A regional education authority is tendering for a table-top walking humanoid robot, driven by hobby servos, for its technical colleges. Classes build it from a kit, program it, steer it with a gamepad and enter it in walking and gymnastics contests. The contract runs for years at a fixed price, so bought parts must be common types that more than one firm can supply. A class must be able to replace any broken part with hand tools and no soldering.

The robot works indoors on tables and falls over daily. Pupils' programs will hang, so one switch must cut every drive without any software. The colleges already own chargers for two-cell lithium packs (8.4 V, 1 A, 5.5 × 2.1 mm plug), and the battery must charge in place. Every classroom also has 12 V adapters with the same plug, and plugging one in must do no harm. Add-on servos have three-pin plugs of 2.54 mm pitch.

The maker is a small sheet-metal shop. Any new tool must pay for itself within a year's output, and the narrowest die on its press brake has a 4 mm opening.

| Need | Target or limit |
|---|---|
| Yearly volume | 1,000 |
| Driven axes | 17 |
| Standing height | at most 410 mm |
| Mass with battery | at most 2.0 kg |
| Load carried on one hand | 0.1 kg |
| Walking step, level table | at least 25 mm |
| Knee bend back from standing, for squats and kneeling | at least 125° |
| Walking on one charge | at least 15 minutes |
| Hand's push down on the head | 100 N, no lasting bend |
| Fall on chest or back | 50 N, no lasting bend |
| Servo channels left free for course work | at least 12 |
| Price aim, delivered | 450 dollars |

**Design reasoning**

**Seventeen axes, and where they go**

Walking needs each leg to swing fore and aft, and to tilt sideways at hip and ankle so that the weight can cross to one foot. That takes hip roll, hip pitch, knee, ankle pitch and ankle roll: ten servos. Three in each arm and one in the neck make 17. An upright axis in each hip would let the robot turn cleanly, but it would take two servos from the arms. I leave it out; the robot turns by skidding its feet.

**The hip that carries everything**

The hardest static case is standing on one foot. The trunk, head and arms (about 0.92 kg) hang 33 mm from the standing hip, and the free leg (0.37 kg) hangs 66 mm from it: (0.92 × 0.033 + 0.37 × 0.066) × 9.81 = 0.54 N m. A 0.1 kg load in the far hand, about 120 mm out, adds 0.12.

I take a standard-size servo without ears: 40 × 20 × 40.5 mm, 60 g, 1.7 N m stalled at 7.4 V. About a third of that, 0.55 N m, can be asked for long. A class a fifth larger would carry the height from 367 to about 440 mm, over the limit. Servos that report their position would help pupils, but 10 dollars more on each is 170 dollars a robot, against an aim of 450.

So the gait has to help. Before a foot lifts, the hips move 16 mm over the standing foot and the torso leans 9° out over it. I estimate 0.44 N m at the hip roll then, 0.50 with the load in a tucked hand, and 0.47 at the knee, all still to be tested. With the weight over the hips, 13 mm behind the ankle pitch axis, the ankle holds 16.2 N × 0.013 m = 0.21 N m. An arm held straight out carries the load 144 mm from its shoulder roll axis, 0.14 N m, plus about 0.07 for itself.

**Joints held at both ends**

Each servo drives its joint directly. A bracket on the output horn alone would hang the robot's 16 N some 26 mm from the middle of the case, 0.42 N m of tilt on the output bearings. I choose servos with a rear stub instead. A U-shaped yoke takes the horn on one cheek and an idler disc with a 6 × 10 × 3 mm ball bearing on the other. Fourteen joints are built so. The head and the shoulder pitch joints, which carry only the head or an arm as the robot walks, hang on their horns.

**A thigh that folds**

With the knee servo in line with the thigh, the yoke's lip meets the case after about 120° of bend, short of the 125° asked. Turning that servo 60° forward moves the stop out of the way, and the knee is allowed 140° back from standing. The knee axis then lies 56 mm below and 20 mm behind the hip's. The price is a leg whose knee stands about 20° over-extended when shin and thigh face are parallel, so the robot bends its knees before it walks.

**Sheet thin enough to lift**

The frame is about 0.135 m² of sheet. In 1 mm aluminium that is 0.36 kg; in steel it would be 1.06 kg. Aluminium of 2 mm would bring the robot to 2.0 kg and the upright hip to about 0.65 N m. I take 1 mm 5052-H32, which bends to a 1 mm inside radius, and powder-coat it. Moulded parts lose: most pieces are needed only once or twice a robot, too few to repay a mould in a year.

**One yoke, fourteen times**

The yoke is the exception. One hole pattern serves hip, knee, ankle, elbow and shoulder, so 14,000 a year come off one progressive die. I estimate 0.57 dollars each with the tool, against 1.95 cut and bent singly: about 19 dollars saved a robot. The servo holder in shins and upper arms, 4,000 a year, gets a die too, once a costing shows that it repays itself within the year. The other sheet pieces are laser-cut and, except the flat back plate, bent.

Brackets bolt web to web with four M2 screws. Two half-sheared pegs, 14 mm apart, clock one web on the next; 0.06 mm of play after coating is 0.25°.

**A torso spaced by its servos**

Front and back plates stand 40.5 mm apart, the length of a servo case, so the hip servos space them. Folded shoulder plates close the sides and carry clinch nuts, because no spanner reaches inside. The head bridge's middle lies on both plates' top edges, which take a push on the head. Its ends step up 7 mm to the shoulder plates, the lowest step this brake's die clears.

The battery lies across the chest between two stops bent up out of the front plate. They also prop the chest cover, which clears the strap by 3.5 mm.

**Feet that nearly touch**

The nearer each foot comes to the centre line, the less the weight must shift. Each sole is 83 × 141 mm, reaching 27 mm inward and 56 mm outward from the roll axis, with about 5 mm between the feet. Two tabs hold the roll servo with two screws each. Alone, those screws would take 1.7 N m ÷ (2 × 9.9 mm) = 86 N at stall. The tabs therefore also close round the servo's 12 mm bosses, and each screw takes about 17 N.

**Power, stop and leads**

Walking should draw 3 to 6 A. A 2,200 mAh two-cell pack, used to 80 %, gives 2.2 × 0.8 ÷ 6 = 0.29 h, or 17 minutes. All servos stalled on a full pack draw 17 × 2.27 = 39 A; the pack gives 44 A. The 32-channel board splits them into two banks, each with a 25 A fuse and a MOSFET. The rocker switch works the MOSFETs' gates directly. The charging inlet opens above 8.8 V and blocks reversed supply.

Each leg's four outside leads run up its outer side in 7 mm spiral wrap, tied at shin and hip, with slack at the joints. They enter the back cover through arches in its free edges, so the cover lifts off without unthreading them.

**Putting it together**

The shop presses in the clinch nuts, solders the supply leads, and fits switch and charging socket into the back cover before it wires them to their plug. The class centres the servos, bolts the crossed yokes while their screws can be reached, and builds legs and arms. Hip and shoulder servos go onto the front plate, then the back plate and the head bridge close the torso. Limbs, board, leads, battery and covers follow. Switch and charging socket share one plug, so the back cover comes free for service.

**Check against the brief**

- Volume, 1,000 a year: the processes suit it, but the shop's laser and brake hours are still to be worked out. By my estimate the yoke's die repays itself within the year and leaves 14,000 × 1.38 = 19,000 dollars over; the holder's is not yet costed.
- Axes: met, 17.
- Height: met, 367 mm of the 410 allowed, to the top of the head servo's stub.
- Mass: met, 1.65 kg budgeted against 2.0; my piece-by-piece estimate is 1.76 kg, which would raise the loads above by about 7 %.
- Hand load: the torque is met standing, 0.21 N m at the shoulder against 0.55; to be tested walking, when the hip roll's 0.50 N m becomes 0.53 at 1.76 kg. If that overheats the servo, the gait must lean further out. Held out sideways, load and arm also tilt the shoulder pitch servo's output by (0.1 × 0.19 + 0.15 × 0.09) × 9.81 = 0.32 N m, which its own bearings must take: to be tested. The hands are fixed, so the load is hung or tied on.
- Step: 30 mm planned, to be tested. There is no balance sensor.
- Knee bend: met, 140° back from standing against 125°; the first 20° only straighten the leg, so about 120° lie beyond straight.
- Walking time: 17 minutes by estimate from a full pack. Charged in place to 8.2 V, it holds about a tenth less, which leaves 2.2 × 0.7 ÷ 6 = 0.26 h, barely the 15 minutes asked: to be tested, and a larger pack fitted if it falls short.
- Head push: to be tested. The bare bridge may yield locally from 56 N; the screwed-on horn should carry it to 100 N. That has to be worked out with the horn in place; failing it, the bridge needs thicker sheet.
- Fall on chest or back: to be tested. With the feet held, the leg yokes may yield locally from about 18 N on the chest, which puts 18 × 0.22 ÷ 2 = 2.0 N m on each ankle. In a fall the feet are free, and 50 N slows the robot at 50 ÷ 1.65 = 30 m/s². A leg, its middle about 95 mm below the hip pitch axis, then loads its yoke there with 0.37 × 30 × 0.095 = 1.1 N m. Thicker yokes would cost mass at the hips, but a fall with the feet caught stays open: the yoke needs thicker sheet or a stronger bend relief, settled before its die is cut.
- Free channels: met, 32 − 17 = 15 against 12, with keyed three-pin headers. If every servo stalls at once, though, the pack has current for only two more.
- Stop without software: met. There are no brakes, so the robot sags.
- Charging in place: met, to about 8.2 V, because the blocking diode takes the rest. Harm from a 12 V adapter: guarded against, to be tested.
- Hand tools, no soldering: met. Bare spares would need a soldering iron or a press, so the shop sells the board, the battery and the receiver with their leads on, the shoulder plates with their nuts pressed in, and the back cover with switch and charging socket fitted and wired. Those two go in from outside, where their shared plug could not follow them.
- Common bought parts: catalogue types; a second source for the double-shaft servo is still to be confirmed.
- Price: not costed; that must be done, against the 450 dollars, before a bid goes in. Plain servos and one shared yoke with its own die serve it.

Two more weak spots: a stalled servo can make its yoke yield at the bend relief, and a toe may yield locally from about 22 N, against a weight of 16 N. Neither is solved yet: the yoke needs the change named under falls, and the toe higher side edges or one across its front.

design.py (build123d, millimetres) builds the pieces and their assembly, and ends with product, the parts list, where each made piece names the folder of its shop programs. Its other words: bodies: what moves as one, the first standing still; joins: how the copies of a body hold; joints: a tree, each at 0 in the pose drawn; flexible: thin and springy; cables: drawn only; order: each copy with the way it comes from, and how far; show: about six seconds of the product at work; yearly: how many are made in a year; spec: the ratings, loads, sizes and flows of such a product; drives: what moves each axis; tools: tool points with their payload; balances: it walks, flies, swims or balances. Part 1 of 2:

FILE: design.py
"""Table-top biped humanoid: 17 double-shaft servos in a frame of folded 1 mm aluminium. It faces -y; its left side is +x."""
import math
from collections import defaultdict

from build123d import *


# ---------------------------------------------------------------- sizes
# Sheet
T = 1  # thickness of every frame piece
BEND_R = 1  # inside radius of every bend
CORNER = T + BEND_R  # from a square bend's outer face to where the flat begins
FIT, BRAKE_FIT = 0.1, 0.2  # a side, between a stamped or a brake-bent fork and what it straddles: room for the coat and the bends' scatter
M2, M3 = 2, 3
M2_CLEAR, M3_CLEAR = 2.4, 3.4
SCREW_L, BOLT_L, CASE_SCREW_L = 4, 5, 6  # into metal, through a nut, into a servo's plastic case

# Servo: standard-size case without ears, with a 25-tooth spline and a rear stub
SERVO_W, SERVO_H, SERVO_NOSE, SERVO_TAIL = 20, 40.5, 10, 30
FACE = SERVO_H / 2
MOUNT_AT, BOLT_R, MOUNT_DEPTH = 21, 7, 6  # three M2 holes a face, on a circle whose centre lies MOUNT_AT from the axis
MOUNT_HOLES = [(MOUNT_AT, BOLT_R), (MOUNT_AT, -BOLT_R), (MOUNT_AT + BOLT_R, 0)]
SPLINE_TEETH, SPLINE_D, SPLINE_ROOT, SPLINE_PLAY = 25, 5.9, 5.4, 0.04
SHAFT_D, SHAFT_SUNK, SHAFT_THREAD = 7.5, 8, 7
BOSS_D, BOSS_H, BOSS_HOLE = 12, 1, 14
STUB_SHOULDER_D, SHAFT_END, CENTRE_SCREW_L = 7, 5.3, 6  # spline and stub end short of their discs, so that the centre screws clamp
COVER_SEAMS = (11.5, 33.5)  # from the rear face
GROMMET_FROM_REAR, GROMMET_L = 8, 3

# Horn and idler disc, bought with the servos
DISC_D, DISC_T, DISC_OUT = 20, 3.5, 5.5  # DISC_OUT: from the case to the disc's outer face
HUB_D, HUB_L = 9, 0.7
DISC_CHAMFER = 0.3
BEARING_BORE, BEARING_D, BEARING_W = 6, 10, 3  # MR106ZZ
BEARING_PRESS, BEARING_LIP_D = 0.01, 9  # a light press; the lip and the yoke's cheek keep the ring in

# Yoke and servo holder
CHEEK_W, CENTRE_HOLE, LIP_H = 22, 8, 5
CHEEK_NECK, LIP_RELIEF, LIP_GAP = 20, 1.2, 0.2  # the cheek's width in its bend, and a round-ended slot between that bend and the lip's
PEG_D, PEG_H, PEG_HOLE = 1.6, 0.5, 1.9  # half-sheared pegs that locate and clock a web on the next; 0.06 of play once coated
YOKE_SPAN, YOKE_REACH = SERVO_H + 2 * (DISC_OUT + FIT), 23  # inside; from the web's back to the axis
HOLDER_SPAN, HOLDER_REACH = SERVO_H + 2 * FIT, 17
BRAKE_SPAN = SERVO_H + 2 * BRAKE_FIT  # inside the thigh link, the hand and the foot's tabs
WEB_PITCH = BOLT_R * math.sqrt(2)  # the horn's four holes, turned to a square
SPARE_AT, SPARE_D = 14, 2
LINK = YOKE_REACH + HOLDER_REACH + MOUNT_AT  # upper arm and shin, axis to axis

# Thigh: measured down from the hip pitch axis and back from the hip servo's middle
THIGH_L, KNEE_BACK, KNEE_SERVO_ANGLE = 56, 20, 60
THIGH_TOP, THIGH_BOTTOM, THIGH_FRONT = 17, 55, 12.5
THIGH_CHEEK = [(10, THIGH_TOP), (10, 41), (2, THIGH_BOTTOM)]  # rear edge of the cheeks

# Foot: measured outward and back from the middle of the ankle roll servo's axis
ANKLE_Z = 13
ANKLE_AHEAD = WEB_PITCH  # the pitch yoke sits one row of holes forward on the roll yoke
FOOT_IN, FOOT_OUT, TOE, HEEL = 27, 56, 86, 55
FOOT_CLIP, FOOT_END_W = 10, 42
FOOT_HOLE_X, FOOT_HOLES_Y = 31, (-74, 43)
FOOT_EDGE = [(-76, 3), (-58, 8), (-33, 8), (-29, 4.5), (3, 4.5), (8, 8), (45, 8)]  # place and height along the raised edges
FOOT_MOUNT = MOUNT_HOLES[1:]  # the tabs reach the lower two
TAB_IN, TAB_OUT, TAB_TOP, TAB_RELIEF = 11, 31, 3.5, 3
JAW_W, JAW_TOP, JAW_TIP, JAW_LEAD_IN = BOSS_D + 0.3, 8.5, 4, 0.5  # behind the yoke's cheek each tab closes round the servo's boss

# Hand: measured from the elbow axis
HAND_ROOT, HAND_BACK_FROM, PALM_END, KNUCKLE = 13, 29, 51, 70
HAND_BACK, HAND_W = 12, 42
THUMB_W, THUMB_ROOT, THUMB_TIP = 8, 44, 64
FINGER_ANGLE, FINGER_L, FINGER_TIP_L = 45, 18, 8
FINGER_SLOT_W, FINGER_PITCH, FINGER_BAR = 6, 11.5, 2.5
HAND_WINDOW = [(9.5, 35.5), (9.5, 48), (0, 55)]
HAND_HOLE_AT, HAND_HOLE_D = 63, 7

# Torso: heights are measured up from the hip roll axes
HIP_X, SHOULDER_Z, SHOULDER_X = 33, 73, 58.5  # SHOULDER_X: the shoulder servo's output face
TORSO_TOP, TORSO_HALF, WAIST_Z = 93, 58, 38
TORSO_FLANK = [(43, 5), (50, 33)]
HIP_NOTCH_R, HIP_SLOT_W, HIP_SLOT_TOP, HIP_SPARE = 12, 7, 24.5, (7.5, 13)
TONGUE, TONGUE_HOLE, TONGUE_HOLE_D = [(18, -7), (22, 2)], (10, -1.5), 3
FRAME_SCREW_X, FRAME_SCREWS_Z = 52, (46, 84)
SIDE_FLANGE, CLINCH_HOLE, CLINCH_H, CLINCH_SHANK = 14, 4.2, 1.5, 0.9
BRIDGE_HALF, BRIDGE_RISE, BRIDGE_W, BRIDGE_END = 45, 7, SERVO_H + 2 * T, 59  # the lowest step that clears the brake's die
BRIDGE_SEAT = TORSO_TOP + BRIDGE_RISE - T
BRIDGE_BOLT, SIDE_TOP_FLANGE = (53, 12), 12
CABLE_WINDOW_AT, CABLE_WINDOW = (39, 64), (10, 26)
LEAD_WINDOW_AT, LEAD_WINDOW = (-5, 76), (22, 14)  # in line in both plates, and wide enough for the supply lead's socket
EDGING_WALL, EDGING_LIP = 1, 1.5  # the rubber grommets in every cable opening

# Chest cover
CHEST_GAP = 25  # leaves 3.5 over the battery's strap, for swelling and for the cover's give
CHEST_HALF, CHEST_TOP, CHEST_SIDE, CHEST_TIP = 47.5, 95, 32, 14
NECK_HALF, NECK_Z = 25, 85.5
WING_ANGLE, WING_L, WING_RISE = 65, 25, 3
CHEST_POSTS = [(37.5, 85), (-37.5, 85), (0, 22)]
PULSE, PULSE_W = [(-30.5, 63), (-10, 63), (-5, 71.5), (5, 54), (10, 63), (35, 63)], 1

# Back cover
BACK_GAP, BACK_HALF, BACK_BOTTOM, BACK_TOP = 30, 46, 31, 92
BACK_WING_ANGLE, BACK_WING_L, BACK_WALL_L = 70, 30.5, 28.5
BACK_POSTS = [(x, z) for x in (42, -42) for z in (46, 83)]
ARCH_X, ARM_PORT_Z, HEAD_PORT_X, ARCH = 45, 70, -24, (12, 28)  # each arch is half of such a slot
PORT_DEPTH = 12  # from the cover's back to the switch and the charging socket
SWITCH_CUT, JACK_X, JACK_HOLE = (19.4, 13.1), -18, 8.4  # before the coat: 21 x 15 rocker switch; 5.5 x 2.1 socket with an M8 thread
SWITCH_LUGS, SWITCH_DEPTH, JACK_DEPTH = (-3.5, 3.5), 17, 13
USB_X, USB_HEIGHT, USB_CUT = 17, 2, (12, 8)  # room for a mini-B plug's moulding

# Controller board, seen from its parts' side, and what plugs into it
BOARD_W, BOARD_H, BOARD_T, BOARD_R, BOARD_Z, BOARD_GAP = 76, 56, 1.6, 2, 61.5, 5
BOARD_HOLE_D, BOARD_HOLES = 2.2, [(x, y) for x in (-34.5, 34.5) for y in (-24.5, 24.5)]
BOARD_POSTS = [(x, BOARD_Z + y) for x, y in BOARD_HOLES]
PIN_PITCH, PIN_W, PIN_L, PIN_HOLE = 2.54, 0.64, 6, 1
HEADER_X, HEADER_ROWS, HEADER_H, PLUG_H = 33, 16, 2.5, 14
PLUG_KEY, PLUG_PLAY, SHROUD_WALL, SHROUD_H, SHROUD_LEAD_IN = 0.8, 0.1, 0.8, 7, 0.4  # the JR plug's two chamfers are its key
CHANNELS = {1: [7, 6, 5, 4, 3, 13, 14, 15], -1: [7, 6, 5, 4, 3, 13, 14, 15, 12]}  # header rows in use on each side: leg, arm, head
POLE_PITCH, SUPPLY_HOLE_D = 7.2, 3  # of the XT60 pair, and of the supply lead's holes in the board
SUPPLY_HOLES = {pole: (-LEAD_WINDOW_AT[0] - pole * POLE_PITCH / 2, LEAD_WINDOW_AT[1] - BOARD_Z) for pole in (1, -1)}  # plus and minus
FUSE, FUSE_BLADES, FUSE_HOLDER, FUSE_AT = (10.9, 3.8, 8.7), (2.8, 0.8, 7, 8.1), (16, 6.7, 7.4), (12, 23.5)  # mini blade fuse; a blade's sizes and the pitch
FUSE_PINS, FUSE_PIN_HOLE = (9.92, 3.4), 1.78  # Keystone 3568 holder
PORT_PITCH, PORT_END, PORT_W, PORT_H, PORT_WALL, PORT_MATED = 2, 1.95, 4.5, 6, 0.5, 8  # JST PH
WIRE_PORTS = {"Receiver": (6, (-9.5, 3)), "Cover": (4, (17.5, -3))}  # ways and place
LAMPS_AT, LAMP_PITCH, LAMP_HOLE = (-18, -3.5), 2.5, 6  # power and link lamps, and the hole over them in the cover

# Other bought units
BATTERY, BATTERY_Z = (86, 34, 17.5), 48  # its protection board lies across the end that the leads leave
PAD_T = 2  # foam that keeps the pouch off the plate and the stops
STOP_X, STOP_W, STOP_RELIEF = BATTERY[0] / 2 + PAD_T, 20, 3  # two tabs of the front plate stop the battery's ends and prop the chest cover
STRAP_W, STRAP_T, STRAP_LAP = 12, 1, 25
BATTERY_SOCKET, BATTERY_PLUG_L, PLUG_NOSE = (16, 8.1, 15.5), 7.5, (7.5, 6.5, 13.9)  # XT60 pair, standing on its edge
BATTERY_PLUG_AT, POLE_KEY = (23.5, 73.5), 2  # where the two meet; the chamfers on the minus side key them
GRIP = 0.02  # by which a socket's contacts are drawn into its plug
RECEIVER, RECEIVER_Z = (24, 38, 9), 24  # low in the torso, whose open bottom lets the radio in
POST_AF, POST_STUD, POST_THREAD = 4, 3, 4.6
WRAP_D, CORE_D, POWER_D = 7, 1.3, 3.5
POWER_BEND, LOOP_X, LOOP_TILT = 3 * POWER_D, 34, 30  # the battery lead's loop: its radius, its middle, and its lean toward the chest cover in degrees
SPLICE_D, SPLICE_L = 10, 18  # the wrap over an extension lead's plugs, beside each thigh
TIE_W, TIE_T, TIE_HEAD, TIE_HEIGHT = 2.5, 0.8, (3, 4, 4), 6.2
HIP_TIE_OUT, SHIN_TIE_OUT, ARM_TIE_OUT = 4.5, 6.5, 19.5  # to the middle of what each holds

# Supply
NOMINAL_VOLTS, FULL_VOLTS, STALL_AMPS, BANK_FUSE = 7.4, 8.4, 2, 25  # two lithium cells; one servo stalled at the nominal voltage
SERVO_RATING = f"for two lithium cells, 6 to {FULL_VOLTS} V; 1.7 N m and {STALL_AMPS} A stalled at {NOMINAL_VOLTS} V"

# Pose, in degrees
LEG_IN, LEG_LEAN = 1, 16  # the legs close toward the feet; thigh face and shin lean back
ARM_POSE = {"left": (47, -6, 33), "right": (50, -2, 47)}  # shoulder forward, shoulder out, elbow in

# Gait. Over one foot the hip roll holds 0.44 N m, and 0.5 with a load in the tucked hand; the knee holds 0.47
CROUCH, SHIFT, TORSO_LEAN = 9, 16, 9  # the hips come down and over the standing foot, and the torso leans out over it, in degrees
STEP, LIFT, SPLAY = 15, 14, 3  # each foot ahead of or behind its place; the swinging foot up and out
ARM_OUT = {"shoulder pitch": -45, "shoulder roll": 85, "elbow": -35}  # on the standing side, against the swinging leg's weight

X, Y, Z = Vector(1, 0, 0), Vector(0, 1, 0), Vector(0, 0, 1)
LOW = (Align.CENTER, Align.CENTER, Align.MIN)
HIGH = (Align.CENTER, Align.CENTER, Align.MAX)


# ---------------------------------------------------------------- sheet-metal features
def edge_at(origin, outward):
    """The plane of a flat's edge on z = 0: x runs along the edge and y points out of the sheet."""
    return Plane(origin, x_dir=Vector(outward).cross(Z), z_dir=Z)


def bend_axis(edge, angle):
    return Axis(edge.from_local_coords((0, 0, T + BEND_R if angle > 0 else -BEND_R)), edge.x_dir * math.copysign(1, angle))


def flange(edge, angle=90):
    """The plane of the flange that is bent up (down, if negative) from that edge."""
    hinge = bend_axis(edge, angle)
    turn = Axis((0, 0, 0), hinge.direction)
    return Plane(hinge.position + (edge.origin - hinge.position).rotate(turn, abs(angle)), x_dir=edge.x_dir, z_dir=edge.z_dir.rotate(turn, abs(angle)))


def bend(edge, spans, angle=90):
    """Bends the sheet over the spans of that edge, and gives the plane on which its flange is sketched."""
    for start, end in spans:
        with BuildSketch(Plane(edge.origin, x_dir=edge.x_dir, z_dir=-edge.y_dir)) as section:
            with Locations((start, 0)):
                Rectangle(end - start, T, align=Align.MIN)
        revolve(section.sketch, bend_axis(edge, angle), abs(angle))
    return flange(edge, angle)


def along(plane, distance):
    """The same plane, with its origin moved out along the flange."""
    return Plane(plane.origin + plane.y_dir * distance, x_dir=plane.x_dir, z_dir=plane.z_dir)


def outline(points, radii=None, mode=Mode.ADD):
    """A polygon in the open sketch; radii rounds the corners of those numbers."""
    with BuildSketch(mode=Mode.PRIVATE) as shape:
        turn = sum(a[0] * b[1] - a[1] * b[0] for a, b in zip(points, [*points[1:], points[0]]))
        Polygon(*(points if turn > 0 else points[::-1]), align=None)
        for corner, radius in (radii or {}).items():
            fillet(shape.vertices().sort_by_distance((*points[corner], 0))[0], radius)
    add(shape.sketch, mode=mode)


def both_sides(half):
    """The points of a right half, followed by their mirror images."""
    return [*half, *[(-x, y) for x, y in reversed(half) if x]]


def holes(points, diameter):
    with Locations(*points):
        Circle(diameter / 2, mode=Mode.SUBTRACT)


def opening(size, grow=0):
    """The outline of a cable opening: a slot of that size in x and y."""
    with BuildSketch(mode=Mode.PRIVATE) as shape:
        SlotOverall(max(size) + 2 * grow, min(size) + 2 * grow, rotation=90 if size[1] > size[0] else 0)
    return shape.sketch


def bolt_circle(x=0, y=0):
    return [(x + BOLT_R, y), (x, y + BOLT_R), (x - BOLT_R, y), (x, y - BOLT_R)]


WEB_BOLTS = [(x * WEB_PITCH / 2, y * WEB_PITCH / 2) for x in (-1, 1) for y in (-1, 1)]
PEGS = [(0, BOLT_R), (0, -BOLT_R)]
CROSS_HOLES = [(x, y) for x in (BOLT_R, -BOLT_R) for y in (-ANKLE_AHEAD, 0, ANKLE_AHEAD)]  # for the pegs of a yoke that lies across, at the hip or the ankle
LEAD_OPENING, CABLE_OPENING, ARCH_OPENING = opening(LEAD_WINDOW), opening(CABLE_WINDOW), opening(ARCH)


# ---------------------------------------------------------------- frame pieces
def u_bracket(span, reach, peg_holes):
    """A web on z = 0 with two stiffening lips, and two round cheeks whose hole circles lie at z = reach."""
    half_w, half_l = CHEEK_W / 2 - CORNER, span / 2 - BEND_R
    with BuildPart() as bracket:
        with BuildSketch():
            Rectangle(2 * half_w, 2 * half_l)
            holes([(0, 0)], CENTRE_HOLE)
            with GridLocations(WEB_PITCH, WEB_PITCH, 2, 4):
                Circle(M2_CLEAR / 2, mode=Mode.SUBTRACT)
            holes([(0, SPARE_AT), (0, -SPARE_AT)], SPARE_D)
            holes(peg_holes, PEG_HOLE)
            with GridLocations(2 * half_w, 2 * half_l - LIP_RELIEF, 2, 2):
                Circle(LIP_RELIEF / 2, mode=Mode.SUBTRACT)
        extrude(amount=T)
        for side in (1, -1):
            with BuildSketch(bend(edge_at((side * half_w, 0), side * X), [(LIP_RELIEF - half_l, half_l - LIP_RELIEF)])):
                Rectangle(span - 2 * LIP_GAP, LIP_H - CORNER, align=(Align.CENTER, Align.MIN))
            extrude(amount=T)
            with BuildSketch(along(bend(edge_at((0, side * half_l), side * Y), [(-CHEEK_NECK / 2, CHEEK_NECK / 2)]), reach - CORNER)):
                Rectangle(CHEEK_W, reach - CORNER, align=(Align.CENTER, Align.MAX))
                Circle(CHEEK_W / 2)
                holes([(0, 0)], CENTRE_HOLE)
                holes(bolt_circle(), M2_CLEAR)
            extrude(amount=T)
    return bracket.part


def make_yoke():
    """Straddles a servo's horn and idler disc."""
    with BuildPart() as yoke:
        add(u_bracket(YOKE_SPAN, YOKE_REACH, CROSS_HOLES))
        with Locations(*PEGS):
            Cylinder(PEG_D / 2, PEG_H, align=HIGH)
            with Locations((0, 0, T)):
                Cylinder(PEG_D / 2, PEG_H, align=HIGH, mode=Mode.SUBTRACT)
    return yoke.part


def make_servo_holder():
    """Grips a servo's tail, in the shin and the upper arm."""
    return u_bracket(HOLDER_SPAN, HOLDER_REACH, PEGS)


def thigh_holes():
    """The mounting holes of the hip and the knee servo: (back, down) from the hip pitch axis."""
    sin, cos = math.sin(math.radians(KNEE_SERVO_ANGLE)), math.cos(math.radians(KNEE_SERVO_ANGLE))
    return [(b, a) for a, b in MOUNT_HOLES] + [(KNEE_BACK - a * sin - b * cos, THIGH_L - a * cos + b * sin) for a, b in MOUNT_HOLES]


def make_thigh_link():
    """A channel with its plain front on z = 0; y runs down the thigh from the hip pitch axis."""
    half, root = BRAKE_SPAN / 2 - BEND_R, CORNER - THIGH_FRONT
    with BuildPart() as link:
        with BuildSketch():
            outline(both_sides([(half, THIGH_TOP), (half, THIGH_BOTTOM)]))
        extrude(amount=T)
        for side in (1, -1):
            span = sorted((-side * THIGH_TOP, -side * THIGH_BOTTOM))
            with BuildSketch(along(bend(edge_at((side * half, 0), side * X), [span]), -root)):
                cheek = [(root, THIGH_TOP), *THIGH_CHEEK, (root, THIGH_BOTTOM)]
                outline([(-side * down, back) for back, down in cheek], {1: 2, 2: 4, 3: 3})
                holes([(-side * down, back) for back, down in thigh_holes()], M2_CLEAR)
            extrude(amount=T)
    return link.part


def make_left_foot():
    """A sole with raised edges, and two tabs, bent up out of it, that hold the ankle roll servo by its bosses and its tail."""
    middle, inner, outer = (FOOT_OUT - FOOT_IN) / 2, CORNER - FOOT_IN, FOOT_OUT - CORNER
    left, right, root = middle - FOOT_END_W / 2, middle + FOOT_END_W / 2, BRAKE_SPAN / 2 + CORNER
    with BuildPart() as foot:
        with BuildSketch():
            toe = [(inner, FOOT_CLIP - TOE), (left, -TOE), (right, -TOE), (outer, FOOT_CLIP - TOE)]
            heel = [(outer, HEEL - FOOT_CLIP), (right, HEEL), (left, HEEL), (inner, HEEL - FOOT_CLIP)]
            outline(toe + heel, {1: 4, 2: 4, 5: 4, 6: 4})
            holes([(middle + side * FOOT_HOLE_X, y) for side in (1, -1) for y in FOOT_HOLES_Y], M2_CLEAR)
            with Locations(((TAB_OUT - TAB_IN) / 2, 0)):
                Rectangle(TAB_IN + TAB_OUT, 2 * root, mode=Mode.SUBTRACT)
            with Locations((-TAB_IN - TAB_RELIEF / 2, 0), (TAB_OUT + TAB_RELIEF / 2, 0)):
                RectangleRounded(TAB_RELIEF, 2 * (root + T), T, mode=Mode.SUBTRACT)
        extrude(amount=T)
        for side, x in ((1, outer), (-1, inner)):
            edge = [(-side * y, height - CORNER) for y, height in FOOT_EDGE]
            with BuildSketch(bend(edge_at((x, 0), side * X), [sorted((edge[0][0], edge[-1][0]))])):
                outline([(edge[0][0], 0), *edge, (edge[-1][0], 0)], {2: 4, 3: 2, 4: 2, 5: 2, 6: 2, 7: 1.5})
            extrude(amount=T)
            span = sorted((-side * TAB_IN, side * TAB_OUT))
            with BuildSketch(along(bend(edge_at((0, -side * root), side * Y), [span]), ANKLE_Z - CORNER)):
                low, jaw, slope_from = CORNER - ANKLE_Z, JAW_W / 2, CHEEK_W / 2
                tab = [(-TAB_IN, low), (TAB_OUT, low), (TAB_OUT, TAB_TOP), (slope_from, TAB_TOP), (slope_from + TAB_TOP - JAW_TOP, JAW_TOP), (-JAW_TIP, JAW_TOP),
                       (-JAW_TIP, jaw + JAW_LEAD_IN), (2 * JAW_LEAD_IN - JAW_TIP, jaw), (0, jaw), (0, -jaw), (-TAB_IN, -jaw)]
                outline([(side * a, b) for a, b in tab], {2: 1, 3: 2, 4: 2, 5: 1, 10: 1})
                holes([(0, 0)], JAW_W)
                holes([(side * a, b) for a, b in FOOT_MOUNT], M2_CLEAR)
            extrude(amount=T)
    return foot.part


def make_right_foot():
    with BuildPart() as foot:
        add(make_left_foot())
        mirror(about=Plane.YZ, mode=Mode.REPLACE)
    return foot.part


def make_hand():
    """The back of the hand on z = 0, with y running out from the elbow axis: two thumbed cheeks and four curled fingers."""
    half, root, rim = BRAKE_SPAN / 2 - BEND_R, CORNER - HAND_BACK, SERVO_W / 2
    slots = [k * FINGER_PITCH for k in (-1, 0, 1)]
    edges = [-HAND_W / 2, *[x + side * FINGER_SLOT_W / 2 for x in slots for side in (-1, 1)], HAND_W / 2]
    fingers = list(zip(edges[::2], edges[1::2]))
    with BuildPart() as hand:
        with BuildSketch():
            outline(both_sides([(half, HAND_BACK_FROM), (half, PALM_END + T), (HAND_W / 2, PALM_END + T + CORNER), (HAND_W / 2, KNUCKLE)]))
            outline(both_sides(HAND_WINDOW), dict.fromkeys(range(5), 0.8), Mode.SUBTRACT)
            holes([(0, HAND_HOLE_AT)], HAND_HOLE_D)
        extrude(amount=T)
        for side in (1, -1):
            span = sorted((-side * HAND_BACK_FROM, -side * PALM_END))
            with BuildSketch(along(bend(edge_at((side * half, 0), side * X), [span]), -root)):
                thumb = THUMB_TIP - THUMB_W / 2
                cheek = [(HAND_ROOT, root), (PALM_END, root), (PALM_END, root + 4), (THUMB_ROOT, rim - THUMB_W), (thumb, rim - THUMB_W), (thumb, rim), (HAND_ROOT, rim)]
                outline([(-side * a, b) for a, b in cheek], {0: 1, 2: 1, 3: 0.5, 6: 1})
                with Locations((-side * thumb, rim - THUMB_W / 2)):
                    Circle(THUMB_W / 2)
                holes([(-side * a, b) for a, b in MOUNT_HOLES], M2_CLEAR)
                holes([(-side * HAND_BACK_FROM, b) for b in (BOLT_R, -BOLT_R)], SPARE_D)
            extrude(amount=T)
        knuckles = bend(edge_at((0, KNUCKLE), Y), [(-HAND_W / 2, HAND_W / 2)], FINGER_ANGLE)
        with BuildSketch(knuckles):
            Rectangle(HAND_W, FINGER_L, align=(Align.CENTER, Align.MIN))
            with Locations(*[(x, FINGER_L) for x in slots]):
                RectangleRounded(FINGER_SLOT_W, 2 * (FINGER_L - FINGER_BAR), 0.8, mode=Mode.SUBTRACT)
        extrude(amount=T)
        with BuildSketch(bend(along(knuckles, FINGER_L), fingers, FINGER_ANGLE)):
            outline(both_sides([(HAND_W / 2, 0), (HAND_W / 2, FINGER_TIP_L)]), {1: 1, 2: 1})
            with Locations(*[(x, 0) for x in slots]):
                RectangleRounded(FINGER_SLOT_W, 2 * (FINGER_TIP_L - FINGER_BAR), 0.8, mode=Mode.SUBTRACT)
        extrude(amount=T)
    return hand.part


def torso_plate_outline():
    """What the front and the back plate share: the outline, the hip servos' seats, the shoulder plates' screws and the supply lead's window."""
    with BuildSketch() as plate:
        outline(both_sides([*TONGUE, *TORSO_FLANK, (TORSO_HALF, WAIST_Z), (TORSO_HALF, TORSO_TOP - T)]), {0: 1, 3: 3, 4: 2, 5: 2, 6: 2, 7: 2, 8: 3, 11: 1})
        for side in (1, -1):
            holes([(side * HIP_X, 0)], 2 * HIP_NOTCH_R)
            with Locations((side * HIP_X, 0)):
                RectangleRounded(HIP_SLOT_W, 2 * HIP_SLOT_TOP, 1, mode=Mode.SUBTRACT)
            holes([(side * HIP_X + b, a) for a, b in MOUNT_HOLES], M2_CLEAR)
            holes([(side * HIP_X + way * HIP_SPARE[0], HIP_SPARE[1]) for way in (1, -1)], SPARE_D)
            holes([(side * TONGUE_HOLE[0], TONGUE_HOLE[1])], TONGUE_HOLE_D)
            holes([(side * FRAME_SCREW_X, z) for z in FRAME_SCREWS_Z], M3_CLEAR)
        with Locations(LEAD_WINDOW_AT):
            add(LEAD_OPENING, mode=Mode.SUBTRACT)
    return plate.sketch


def make_front_plate():
    """The battery lies on it between two stops, which are bent up out of it."""
    root, window = STOP_X + CORNER, CHEST_GAP + CORNER + T
    with BuildPart() as plate:
        with BuildSketch():
            add(torso_plate_outline())
            holes(CHEST_POSTS, M2_CLEAR)
            with Locations(*[(0, BATTERY_Z + side * (BATTERY[1] + STRAP_T) / 2) for side in (1, -1)]):  # for the battery strap
                RectangleRounded(STRAP_W + 2, STRAP_T + 1, 0.5, mode=Mode.SUBTRACT)
            for side in (1, -1):
                with Locations((side * (root - window / 2), BATTERY_Z)):
                    Rectangle(window, STOP_W, mode=Mode.SUBTRACT)
                with Locations((side * (root - (window - T) / 2), BATTERY_Z)), GridLocations(0, STOP_W + STOP_RELIEF, 1, 2):
                    RectangleRounded(window + T, STOP_RELIEF, T, mode=Mode.SUBTRACT)
        extrude(amount=T)
        for side in (1, -1):
            with BuildSketch(bend(edge_at((side * root, BATTERY_Z), -side * X), [(-STOP_W / 2, STOP_W / 2)])):
                outline(both_sides([(STOP_W / 2, 0), (STOP_W / 2, CHEST_GAP - BEND_R)]), {1: 2, 2: 2})
            extrude(amount=T)
    return plate.part


def make_back_plate():
    with BuildPart() as plate:
        with BuildSketch():
            add(torso_plate_outline())
            holes(BACK_POSTS + BOARD_POSTS, M2_CLEAR)
            with Locations(*[(side * CABLE_WINDOW_AT[0], CABLE_WINDOW_AT[1]) for side in (1, -1)]):
                add(CABLE_OPENING, mode=Mode.SUBTRACT)
        extrude(amount=T)
    return plate.part


def make_shoulder_plate():
    """The torso's side, outer face on z = 0: it carries a shoulder servo, both torso plates and one end of the head bridge."""
    half, top, outside = FACE - CORNER, BRIDGE_SEAT - CORNER, SHOULDER_X + T
    with BuildPart() as plate:
        with BuildSketch():
            outline(both_sides([(half, WAIST_Z), (half, top)]))
            holes([(0, SHOULDER_Z)], BOSS_HOLE)
            holes([(b, SHOULDER_Z - a) for a, b in MOUNT_HOLES], M2_CLEAR)
        extrude(amount=T)
        for side in (1, -1):
            start, end = sorted((-side * WAIST_Z, -side * (TORSO_TOP - CORNER)))
            with BuildSketch(bend(edge_at((side * half, 0), side * X), [(start, end)])):
                outline([(start, 0), (end, 0), (end, SIDE_FLANGE - CORNER), (start, SIDE_FLANGE - CORNER)], {2: 2, 3: 2})
                holes([(-side * z, outside - FRAME_SCREW_X - CORNER) for z in FRAME_SCREWS_Z], CLINCH_HOLE)
            extrude(amount=T)
        with BuildSketch(bend(edge_at((0, top), Y), [(-half, half)])):
            outline(both_sides([(half, 0), (half, SIDE_TOP_FLANGE - CORNER)]), {1: 2, 2: 2})
            holes([(side * BRIDGE_BOLT[1], outside - BRIDGE_BOLT[0] - CORNER) for side in (1, -1)], CLINCH_HOLE)
        extrude(amount=T)
    return plate.part


def make_head_bridge():
    """A hat section from shoulder to shoulder. Its middle carries the head's horn, and lies on the edges of both torso plates."""
    half, span = BRIDGE_HALF - CORNER, [(-BRIDGE_W / 2, BRIDGE_W / 2)]
    wall, root = BRIDGE_RISE - T - 2 * BEND_R, BRIDGE_HALF + BEND_R
    with BuildPart() as bridge:
        with BuildSketch():
            Rectangle(2 * half, BRIDGE_W)
            holes([(0, 0)], CENTRE_HOLE)
            holes(bolt_circle(), M2_CLEAR)
        extrude(amount=T)
        for side in (1, -1):
            riser = bend(edge_at((side * half, 0), side * X), span)
            with BuildSketch(riser):
                Rectangle(BRIDGE_W, wall, align=(Align.CENTER, Align.MIN))
            extrude(amount=T)
            with BuildSketch(bend(along(riser, wall), span, -90)):
                outline(both_sides([(BRIDGE_W / 2, 0), (BRIDGE_W / 2, BRIDGE_END - root)]), {1: 3, 2: 3})
                holes([(way * BRIDGE_BOLT[1], BRIDGE_BOLT[0] - root) for way in (1, -1)], M2_CLEAR)
            extrude(amount=T)
    return bridge.part


def make_chest_cover():
    """A shield with a V neck, a slit shaped like a pulse, and two wings raked back."""
    with BuildPart() as cover:
        with BuildSketch():
            outline(both_sides([(0, CHEST_TIP), (CHEST_HALF, CHEST_SIDE), (CHEST_HALF, CHEST_TOP), (NECK_HALF, CHEST_TOP), (0, NECK_Z)]), {0: 3, 3: 3, 4: 1, 5: 3})
            holes(CHEST_POSTS, M2_CLEAR)
            for start, end in zip(PULSE, PULSE[1:]):
                SlotCenterPoint(((start[0] + end[0]) / 2, (start[1] + end[1]) / 2), end, PULSE_W, mode=Mode.SUBTRACT)
        extrude(amount=T)
        for side in (1, -1):
            with BuildSketch(bend(edge_at((side * CHEST_HALF, 0), side * X), [sorted((-side * CHEST_SIDE, -side * CHEST_TOP))], -WING_ANGLE)):
                wing = [(CHEST_SIDE, 0), (CHEST_TOP, 0), (CHEST_TOP, WING_L), (CHEST_SIDE + WING_RISE, WING_L)]
                outline([(-side * z, out) for z, out in wing], {2: 1, 3: 1})
            extrude(amount=T)
    return cover.part


COVER_WALLS = {1: edge_at((0, BACK_TOP - CORNER), Y), -1: edge_at((0, BACK_BOTTOM + CORNER), -Y)}
COVER_WINGS = {side: edge_at((side * BACK_HALF, 0), side * X) for side in (1, -1)}
# The mouths of the cable openings, in the flanges' free edges: the cover comes down over the leads, and none is threaded through it
LEG_ARCHES = [flange(COVER_WALLS[-1]).location * Pos(side * ARCH_X, BACK_WALL_L) for side in (1, -1)]
ARM_ARCHES = [flange(COVER_WINGS[side], BACK_WING_ANGLE).location * Pos(-side * ARM_PORT_Z, BACK_WING_L) for side in (1, -1)]
ARCHES = [*LEG_ARCHES, *ARM_ARCHES, flange(COVER_WALLS[1]).location * Pos(HEAD_PORT_X, BACK_WALL_L)]


def make_back_cover():
    """A tray with raked sides over the controller; its lower wall holds the switch and the sockets."""
    low, high = BACK_BOTTOM + CORNER, BACK_TOP - CORNER
    flare = BACK_HALF + BACK_WALL_L / math.tan(math.radians(BACK_WING_ANGLE))
    with BuildPart() as cover:
        with BuildSketch():
            outline(both_sides([(BACK_HALF, low), (BACK_HALF, high)]))
            holes(BACK_POSTS, M2_CLEAR)
            holes([(-LAMPS_AT[0], BOARD_Z + LAMPS_AT[1])], LAMP_HOLE)
        extrude(amount=T)
        for side in (1, -1):
            with BuildSketch(bend(COVER_WALLS[side], [(-BACK_HALF, BACK_HALF)])):
                outline(both_sides([(BACK_HALF, 0), (flare, BACK_WALL_L)]), {1: 1, 2: 1})
                if side < 0:  # this flange's x runs against the robot's
                    holes([(-JACK_X, PORT_DEPTH - CORNER)], JACK_HOLE)
                    with Locations((0, PORT_DEPTH - CORNER)):
                        Rectangle(*SWITCH_CUT, mode=Mode.SUBTRACT)
                    with Locations((-USB_X, T + BACK_GAP - BOARD_GAP - BOARD_T - USB_HEIGHT - CORNER)):
                        RectangleRounded(*USB_CUT, 1, mode=Mode.SUBTRACT)
            extrude(amount=T)
            start, end = sorted((-side * low, -side * high))
            with BuildSketch(bend(COVER_WINGS[side], [(start, end)], BACK_WING_ANGLE)):
                outline([(start, 0), (end, 0), (end + T, CORNER), (end + T, BACK_WING_L), (start - T, BACK_WING_L), (start - T, CORNER)], {3: 1, 4: 1})
            extrude(amount=T)
        with BuildSketch(*ARCHES):
            add(ARCH_OPENING)
        extrude(amount=T, mode=Mode.SUBTRACT)
    return cover.part


# ---------------------------------------------------------------- the board
def header_pins(side):
    """One bank of 16 channels on the board: signal inside, supply in the middle, ground at the edge."""
    return [[(side * (HEADER_X + column * PIN_PITCH), (row - (HEADER_ROWS - 1) / 2) * PIN_PITCH) for column in (-1, 0, 1)] for row in range(HEADER_ROWS)]


def make_controller_board():
    with BuildPart() as board:
        with BuildSketch():
            RectangleRounded(BOARD_W, BOARD_H, BOARD_R)
            holes(BOARD_HOLES, BOARD_HOLE_D)
            holes(SUPPLY_HOLES.values(), SUPPLY_HOLE_D)
            with Locations(*[(side * FUSE_AT[0], FUSE_AT[1]) for side in (1, -1)]), GridLocations(*FUSE_PINS, 2, 2):
                Circle(FUSE_PIN_HOLE / 2, mode=Mode.SUBTRACT)
        extrude(amount=BOARD_T)
    return board.part


# ---------------------------------------------------------------- bought pieces
def spline_points(play=0):
    """The 25-tooth servo spline."""
    radii = [(SPLINE_D + play) / 2, (SPLINE_ROOT + play) / 2]
    return [(radii[k % 2] * math.cos(k * math.pi / SPLINE_TEETH), radii[k % 2] * math.sin(k * math.pi / SPLINE_TEETH)) for k in range(2 * SPLINE_TEETH)]


def disc():
    """The body of the horn and of the idler disc, outer face on z = 0, with four tapped holes."""
    with BuildPart() as body:
        Cylinder(DISC_D / 2, DISC_T, align=HIGH)
        chamfer(body.edges().filter_by(GeomType.CIRCLE), DISC_CHAMFER)
        with Locations(*bolt_circle()):
            Hole(M2 / 2)
    return body.part


def make_horn():
    with BuildPart() as horn:
        add(disc())
        with Locations((0, 0, -DISC_T)):
            Cylinder(HUB_D / 2, HUB_L, align=HIGH)
            with Locations((0, 0, -HUB_L)):  # lead-in for the spline
                Cone(SPLINE_D / 2 + 0.1, SPLINE_ROOT / 2 - 0.1, (SPLINE_D - SPLINE_ROOT) / 2 + 0.2, align=LOW, mode=Mode.SUBTRACT)
        with BuildSketch():
            Polygon(*spline_points(SPLINE_PLAY), align=None)
        extrude(amount=-DISC_T - HUB_L, mode=Mode.SUBTRACT)
    return horn.part


def make_shoulder_horn():
    """Eight holes: four are tapped, and two of the plain ones take the yoke's pegs."""
    with BuildPart() as horn:
        add(make_horn())
        with Locations(*WEB_BOLTS):
            Hole(SPARE_D / 2)
    return horn.part


def make_idler_disc():
    """It comes with its bearing pressed in from the outer face, against a lip."""
    with BuildPart() as idler:
        add(disc())
        CounterBoreHole(BEARING_LIP_D / 2, (BEARING_D - BEARING_PRESS) / 2, BEARING_W)
        chamfer(idler.edges().filter_by(GeomType.CIRCLE).group_by(Axis.Z)[-1].sort_by(SortBy.RADIUS)[-2], DISC_CHAMFER)
    return idler.part


def make_servo_case():
    """Output toward +z, tail toward +x; the rear stub carries the idler disc's bearing."""
    length, middle, seam = SERVO_NOSE + SERVO_TAIL, (SERVO_TAIL - SERVO_NOSE) / 2, 0.2
    with BuildPart() as case:
        with BuildSketch(Plane.XY.offset(-FACE)):
            with Locations((middle, 0)):
                RectangleRounded(length, SERVO_W, 2)
        extrude(amount=SERVO_H)
        chamfer(case.edges().group_by(Axis.Z)[0] + case.edges().group_by(Axis.Z)[-1], 0.4)
        with BuildSketch(Plane.XY.offset(COVER_SEAMS[0] - FACE), Plane.XY.offset(COVER_SEAMS[1] - FACE)):  # seams of the three mouldings
            with Locations((middle, 0)):
                Rectangle(length + 1, SERVO_W + 1)
                RectangleRounded(length - 2 * seam, SERVO_W - 2 * seam, 2 - seam, mode=Mode.SUBTRACT)
        extrude(amount=seam, mode=Mode.SUBTRACT)
        for face in (Plane.XY.offset(FACE), Plane((0, 0, -FACE), x_dir=X, z_dir=-Z)):
            with Locations(face):
                Cylinder(BOSS_D / 2, BOSS_H, align=LOW)
                with Locations(*MOUNT_HOLES):
                    Cylinder(M2 / 2, MOUNT_DEPTH, align=HIGH, mode=Mode.SUBTRACT)
                with Locations((middle, 0, -1.2)), GridLocations(length - 5.4, SERVO_W - 5.4, 2, 2):  # the sunk case screws
                    Cylinder(1.8, 1.2, align=LOW, mode=Mode.SUBTRACT)
                    Cone(1.5, 1, 0.9, align=LOW)
        with Locations((0, 0, FACE - SHAFT_SUNK)):
            Cylinder(SHAFT_D / 2 + 0.03, SHAFT_SUNK + BOSS_H, align=LOW, mode=Mode.SUBTRACT)
        with Locations((0, 0, -FACE)):
            Cylinder(STUB_SHOULDER_D / 2, DISC_OUT - BEARING_W, align=HIGH)
            Cylinder(BEARING_BORE / 2, SHAFT_END, align=HIGH)
        chamfer(case.faces().sort_by(Axis.Z)[0].edges(), DISC_CHAMFER)
        with Locations((0, 0, -FACE - SHAFT_END)):
            Cylinder(M3 / 2, SHAFT_THREAD, align=LOW, mode=Mode.SUBTRACT)
        with Locations((-SERVO_NOSE, 0, GROMMET_FROM_REAR - FACE)):
            Box(2 * GROMMET_L, 6, 4)
    return case.part


def make_servo_output():
    seat = FACE + DISC_OUT - DISC_T - HUB_L
    with BuildPart() as shaft:
        with Locations((0, 0, FACE - SHAFT_SUNK + 0.05)):
            Cylinder(SHAFT_D / 2, seat - FACE + SHAFT_SUNK - 0.05, align=LOW)
        with BuildSketch(Plane.XY.offset(seat)):
            Polygon(*spline_points(), align=None)
        extrude(amount=FACE + SHAFT_END - seat)
        with Locations((0, 0, FACE + SHAFT_END)):
            Cylinder(M3 / 2, SHAFT_THREAD, align=HIGH, mode=Mode.SUBTRACT)
    return shaft.part


def ring(inner, outer, height, align=HIGH):
    with BuildPart() as body:
        Cylinder(outer / 2, height, align=align)
        Hole(inner / 2)
    return body.part


def make_bearing_inner_ring():
    return ring(BEARING_BORE, 7.9, BEARING_W)


def make_bearing_outer_ring():
    return ring(8, BEARING_D, BEARING_W)


def pan_screw(d, length, head_d, head_h, washer_d=0):
    """A cross-recessed pan head on z = 0, the shank toward -z."""
    with BuildPart() as screw:
        with BuildSketch(Plane.XZ):
            rim = [(washer_d / 2, 0), (washer_d / 2, 0.5), (head_d / 2, 0.5)] if washer_d else [(head_d / 2, 0)]
            outline([(0, -length), (0.38 * d, -length), (d / 2, 0.12 * d - length), (d / 2, 0), *rim, (head_d / 2, 0.45 * head_h), (0.3 * head_d, head_h), (0, head_h)])
        revolve(axis=Axis.Z)
        with Locations((0, 0, head_h)):
            for turn in (0, 90):
                Box(0.5 * head_d, 0.12 * head_d, 0.55 * head_h, rotation=(0, 0, turn), align=HIGH, mode=Mode.SUBTRACT)
    return screw.part


def screw_m2(length):
    return pan_screw(M2, length, 3.5, 1.3)


def make_screw_m3():
    return pan_screw(M3, SCREW_L, 5.6, 2.4)


def make_centre_screw():
    return pan_screw(M3, CENTRE_SCREW_L, 5.5, 2, washer_d=7)


def hex_nut(d, across_flats, height):
    with BuildPart() as nut:
        with BuildSketch():
            RegularPolygon(across_flats / 2, 6, major_radius=False)
            holes([(0, 0)], d)
        extrude(amount=height)
    return nut.part


def make_nut_m2():
    return hex_nut(M2, 4, 1.6)


def make_socket_nut():
    return hex_nut(8, 13, 4)


def clinch_nut(d):
    with BuildPart() as nut:
        Cylinder(6.3 / 2, CLINCH_H, align=LOW)
        Cylinder(CLINCH_HOLE / 2, CLINCH_SHANK, align=HIGH)
        Hole(d / 2)
    return nut.part


def standoff(length):
    """A hexagon post on z = 0, with an M2 stud below and an M2 thread in its top."""
    with BuildPart() as post:
        with BuildSketch():
            RegularPolygon(POST_AF / 2, 6, major_radius=False)
        extrude(amount=length)
        Cylinder(M2 / 2, POST_STUD, align=HIGH)
        with Locations((0, 0, length)):
            Cylinder(M2 / 2, min(POST_THREAD, length - 1), align=HIGH, mode=Mode.SUBTRACT)
    return post.part


def block(size, radius):
    with BuildPart() as body:
        Box(*size, align=LOW)
        fillet(body.edges().filter_by(Axis.Z), radius)
    return body.part


def make_battery():
    return block(BATTERY, 2)


def make_battery_pad():
    return block((*BATTERY[:2], PAD_T), 2)


def make_end_pad():
    return block((BATTERY[2], STOP_W, PAD_T), 1)


def make_battery_strap():
    """A hook-and-loop band round the battery and its pad, and through the front plate; z = 0 is the plate's face. Its ends overlap in front."""
    inside = T + PAD_T + BATTERY[2]
    with BuildPart() as strap:
        with BuildSketch(Plane.YZ):
            with Locations((0, inside / 2 - T)):
                RectangleRounded(BATTERY[1] + 2 * STRAP_T, inside + 2 * STRAP_T, STRAP_T)
                Rectangle(BATTERY[1], inside, mode=Mode.SUBTRACT)
            with Locations((0, inside - T + STRAP_T)):
                Rectangle(STRAP_LAP, STRAP_T, align=(Align.CENTER, Align.MIN))
        extrude(amount=STRAP_W / 2, both=True)
    return strap.part


def keyed_prism(length, width, height):
    """A length of an XT60's section, from x = 0."""
    with BuildPart(mode=Mode.PRIVATE) as prism:
        Box(length, width, height, align=(Align.MIN, Align.CENTER, Align.CENTER))
        chamfer(prism.edges().filter_by(Axis.X).group_by(Axis.Z)[-1], POLE_KEY)
    return prism.part


def make_battery_socket():
    """The robot's half of the pair; the mating face is x = 0."""
    with BuildPart() as socket:
        with Locations((-BATTERY_SOCKET[0], 0)):
            add(keyed_prism(*BATTERY_SOCKET))
        with Locations((-PLUG_NOSE[0], 0)):
            add(keyed_prism(PLUG_NOSE[0], PLUG_NOSE[1] - GRIP, PLUG_NOSE[2]), mode=Mode.SUBTRACT)
    return socket.part


def make_battery_plug():
    with BuildPart() as plug:
        add(keyed_prism(BATTERY_PLUG_L, *BATTERY_SOCKET[1:]))
        with Locations((-PLUG_NOSE[0], 0)):
            add(keyed_prism(*PLUG_NOSE))
    return plug.part


def make_fuse_holder():
    width, thickness, length, pitch = FUSE_BLADES
    with BuildPart() as holder:
        add(block(FUSE_HOLDER, 0.5))
        with Locations((0, 0, FUSE_HOLDER[2])), GridLocations(pitch, 0, 2, 1):
            Box(width, thickness - GRIP, length, align=HIGH, mode=Mode.SUBTRACT)
    return holder.part


def make_fuse():
    *blade, pitch = FUSE_BLADES
    with BuildPart() as fuse:
        add(block(FUSE, 0.3))
        with GridLocations(pitch, 0, 2, 1):
            Box(*blade, align=HIGH)
    return fuse.part


def wire_socket(ways):
    """A shrouded socket on the board; the notch in one wall takes its plug's key."""
    length = (ways - 1) * PORT_PITCH + 2 * PORT_END
    with BuildPart() as socket:
        Box(length, PORT_W, PORT_H, align=LOW)
        with Locations((0, 0, PORT_H)):
            Box(length - 2 * PORT_WALL - GRIP, PORT_W - 2 * PORT_WALL - GRIP, PORT_H - 2 * PORT_WALL, align=HIGH, mode=Mode.SUBTRACT)
            Box(length - 2 * PORT_END, PORT_W, PORT_H - 2 * PORT_WALL, align=(Align.CENTER, Align.MIN, Align.MAX), mode=Mode.SUBTRACT)
    return socket.part


def wire_plug(ways):
    """At the height at which it sits over the board."""
    length = (ways - 1) * PORT_PITCH + 2 * PORT_END
    with BuildPart() as plug:
        with Locations((0, 0, PORT_MATED)):
            Box(length, PORT_W, PORT_MATED - PORT_H, align=HIGH)
            Box(length - 2 * PORT_WALL, PORT_W - 2 * PORT_WALL, PORT_MATED - 2 * PORT_WALL, align=HIGH)
            Box(length - 2 * PORT_END - 2 * PLUG_PLAY, PORT_W / 2, PORT_MATED - 2 * PORT_WALL, align=(Align.CENTER, Align.MIN, Align.MAX))
    return plug.part


def grommet(size):
    """Lines an opening of that size in a sheet from z = 0 to T."""
    with BuildPart() as rubber:
        for z, height, grow in ((-EDGING_WALL, EDGING_WALL, EDGING_LIP), (0, T, 0), (T, EDGING_WALL, EDGING_LIP)):
            with BuildSketch(Plane.XY.offset(z)):
                add(opening(size, grow))
                add(opening(size, -EDGING_WALL), mode=Mode.SUBTRACT)
            extrude(amount=height)
    return rubber.part


def make_arch_grommet():
    with BuildPart() as rubber:
        add(grommet(ARCH))
        split(bisect_by=Plane.XZ)
    return rubber.part


def make_switch():
    with BuildPart() as switch:
        Box(19, 12.7, 11, align=HIGH)
        Box(21, 15, 2, align=LOW)
        with BuildSketch(Plane.XZ):
            outline([(-8.3, 2), (8.3, 2), (8.3, 5.1), (-8.3, 3.1)])
        extrude(amount=5, both=True)
        with Locations(*[(x, 0, -11) for x in SWITCH_LUGS]):
            Box(0.8, 4.8, SWITCH_DEPTH - 11, align=HIGH)
        with BuildSketch(Plane.XZ):  # the barbs that spring out behind the panel
            for side in (1, -1):
                outline([(side * 9.5, -T), (side * (SWITCH_CUT[0] / 2 + 0.5), -T), (side * 9.5, -7)])
        extrude(amount=2, both=True)
    return switch.part


def make_charging_socket():
    with BuildPart() as jack:
        Cylinder(5, 2, align=LOW)
        Cylinder(4, 8, align=HIGH)
        Cylinder(3.25, JACK_DEPTH, align=HIGH)
        with Locations((0, 0, 2)):
            Cylinder(2.85, 10, align=HIGH, mode=Mode.SUBTRACT)
        Cylinder(1, 8, align=HIGH)
    return jack.part


def servo_plug_outline(grow=0):
    """The section of a JR plug, chamfered along one side."""
    x, y = 3 * PIN_PITCH / 2 + grow, (PIN_PITCH - PLUG_PLAY) / 2 + grow
    return both_sides([(x - PLUG_KEY, -y), (x, PLUG_KEY - y), (x, y)])


def make_servo_header():
    """Its shroud stands higher than the pins, and has a pair of ribs in each row that let a plug in one way round only."""
    width, length = 3 * PIN_PITCH + 2 * PLUG_PLAY, HEADER_ROWS * PIN_PITCH + PLUG_PLAY
    with BuildPart() as header:
        Box(width + 2 * SHROUD_WALL, length + 2 * SHROUD_WALL, HEADER_H + SHROUD_H, align=LOW)
        with BuildSketch(Plane.XY.offset(HEADER_H)):
            with GridLocations(0, PIN_PITCH, 1, HEADER_ROWS):
                Polygon(*servo_plug_outline(PLUG_PLAY), align=None)
        extrude(amount=SHROUD_H, mode=Mode.SUBTRACT)
        with BuildSketch(Plane.XY.offset(HEADER_H + SHROUD_H)):
            Rectangle(width + 2 * SHROUD_LEAD_IN, length + 2 * SHROUD_LEAD_IN)
        extrude(amount=-SHROUD_LEAD_IN, taper=45, mode=Mode.SUBTRACT)
        with GridLocations(PIN_PITCH, PIN_PITCH, 3, HEADER_ROWS):
            Box(PIN_W, PIN_W, HEADER_H + PIN_L, align=LOW)
    return header.part


def make_servo_plug():
    with BuildPart() as plug:
        with BuildSketch():
            outline(servo_plug_outline())
        extrude(amount=PLUG_H)
        with GridLocations(PIN_PITCH, 0, 3, 1):
            Box(PIN_W - GRIP, PIN_W - GRIP, PIN_L + 1, align=LOW, mode=Mode.SUBTRACT)
    return plug.part


def tie(near, far, half):
    """A cable tie in the plane z = 0: drawn tight round a bracket from x = near[0] to near[1] and that half width, and round the leads at x = far."""
    with BuildPart() as band:
        for grow, mode in ((TIE_T, Mode.ADD), (0, Mode.SUBTRACT)):
            side, r = half + grow, WRAP_D / 2 + grow
            with BuildSketch(Plane.XY.offset(-TIE_W / 2)):
                outline([(near[0] - grow, -side), (near[1] + grow, -side), (far + r, -r), (far + r, r), (near[1] + grow, side), (near[0] - grow, side)], {2: 0.9 * r, 3: 0.9 * r})
            extrude(amount=TIE_W, mode=mode)
        with Locations((far + (WRAP_D + TIE_T) / 2, 0)):
            Box(*TIE_HEAD, align=(Align.MIN, Align.CENTER, Align.CENTER))
    return band.part

def leg_tie(out):
    """Round a bracket's cheek, whose outer face is x = 0."""
    return tie((-T, 0), out, CHEEK_W / 2)


def make_arm_tie():
    """Through the centre holes of two webs, and round their lips."""
    return tie((CENTRE_HOLE / 2 - 0.3, CHEEK_W / 2), ARM_TIE_OUT, LIP_H)


# ---------------------------------------------------------------- where every copy sits, and how it gets there
PLACES, BODIES = defaultdict(list), {"torso": []}
JOINTS, DRIVES, JOINS, ORDER, TOOLS, CABLES = [], [], [], [], [], []
FLIP = Rot(180, 0, 0)


def frame(on, x, z, origin=(0, 0, 0)):
    return on * Plane(origin, x_dir=x, z_dir=z).location


def point(on, *local):
    return [round(v, 3) for v in (on * Pos(*local)).position]


def direction(on, local):
    return [round(v, 5) for v in (on * Pos(Vector(local).normalized())).position - on.position]


def put(piece, body, place):
    PLACES[piece].append(place)
    BODIES.setdefault(body, []).append(name := f"{piece}-{len(PLACES[piece])}")
    return name


def step(copies, on, way=Z, travel=10):
    return {"put": copies, "from": direction(on, way), "travel": travel}


def group(name, steps):
    ORDER.append({"group": name, "steps": steps})
    return [f"@{name}"]


def fasten(body, on, spots, height, piece="Screw M2"):
    """Screws, nuts or posts at those spots, that height up the frame's z."""
    return step([put(piece, body, on * Pos(x, y, height)) for x, y in spots], on)


def mount(body, case, fit, spots=MOUNT_HOLES):
    """The screws through two cheeks into both faces of a servo."""
    return [fasten(body, case, spots, FACE + fit + T, "Case screw"), fasten(body, case * FLIP, [(a, -b) for a, b in spots], FACE + fit + T, "Case screw")]


def bracket_at(on, reach):
    """The place of a U bracket whose cheeks lie across the frame's z, and whose web lies that far along its x."""
    return frame(on, Y, -X, (reach, 0, 0))


def bolt_webs(body, web):
    """Four screws and nuts through two webs that lie back to back on their pegs."""
    return [fasten(body, web, WEB_BOLTS, T, "Bolt M2"), fasten(body, web * FLIP, WEB_BOLTS, T, "Nut M2")]


class Joint:
    """One driven axis: a servo with its horn, and, where a yoke straddles it, the idler disc and its bearing.
    case and horn are frames on the axis, z toward the output; x points to the servo's tail, and to the yoke's web."""

    def __init__(self, name, on, moves, case_body, case, horn, axis, limits, servo="Servo", horn_piece="Horn", straddled=True, after=None):
        self.case, self.horn, self.case_body = case, horn, case_body
        self.body = body = moves if case_body == on else on
        BODIES.setdefault(moves, [])
        self.servo = [put(f"{servo} case", case_body, case), put(f"{servo} output", body, horn)]
        JOINTS.append({"name": name, "type": "hinge", "on": on, "moves": moves, "at": point(case), "axis": axis, "range": list(limits)} | ({"after": after} if after else {}))
        DRIVES.append({"joint": name, "by": self.servo, "rated": 0.55, "peak": 1.7, "speed": 375, "brake": False})  # peak is the stall torque, rated a third of it
        outside = Pos(0, 0, FACE + DISC_OUT)
        self.horn_copy = put(horn_piece, body, horn * outside)
        self.discs = [step([self.horn_copy], horn)]
        self.centre_screw = step([put("Centre screw", body, horn * outside)], horn)
        self.screws = [fasten(body, horn, bolt_circle(), FACE + DISC_OUT + T + FIT * straddled), self.centre_screw]
        if straddled:
            rear = horn * FLIP
            idler = put("Idler disc", body, rear * outside)
            rings = [put("Bearing outer ring", body, rear * outside), put("Bearing inner ring", case_body, rear * outside)]
            JOINS.append([rings[0], idler, "press"])  # a transition fit, which lip and cheek make safe
            self.discs.append(step(group(f"{name} idler", [{"put": [idler]}, step(rings, rear)]), rear))
            self.screws += [fasten(body, rear, bolt_circle(), FACE + DISC_OUT + T + FIT), fasten(case_body, rear, [(0, 0)], FACE + DISC_OUT, "Centre screw")]
            self.web = bracket_at(horn, YOKE_REACH)
            self.yoke = put("Yoke", body, self.web)


def cable_tie(piece, body, place, bracket):
    JOINS.append([copy := put(piece, body, place), bracket, "tie"])
    return {"put": [copy], "in_place": "tied"}


def leg_frames(torso, s):
    hip = torso * Pos(s * HIP_X, 0, 0) * Rot(0, s * LEG_IN, 0)
    thigh = hip * Pos(0, 0, -2 * YOKE_REACH) * Rot(-LEG_LEAN, 0, 0)
    shin = thigh * Pos(0, KNEE_BACK, -THIGH_L)
    ankle = shin * Pos(0, 0, -LINK) * Rot(LEG_LEAN, 0, 0)
    return hip, thigh, shin, ankle, ankle * Pos(0, ANKLE_AHEAD, -2 * YOKE_REACH) * Rot(0, -s * LEG_IN, 0)


TORSO = Pos(0, 0, ANKLE_Z - leg_frames(Location(), 1)[-1].position.Z)
FRONT, BACK = frame(TORSO, X, -Y), frame(TORSO, -X, Y)  # z points out of the torso, y up
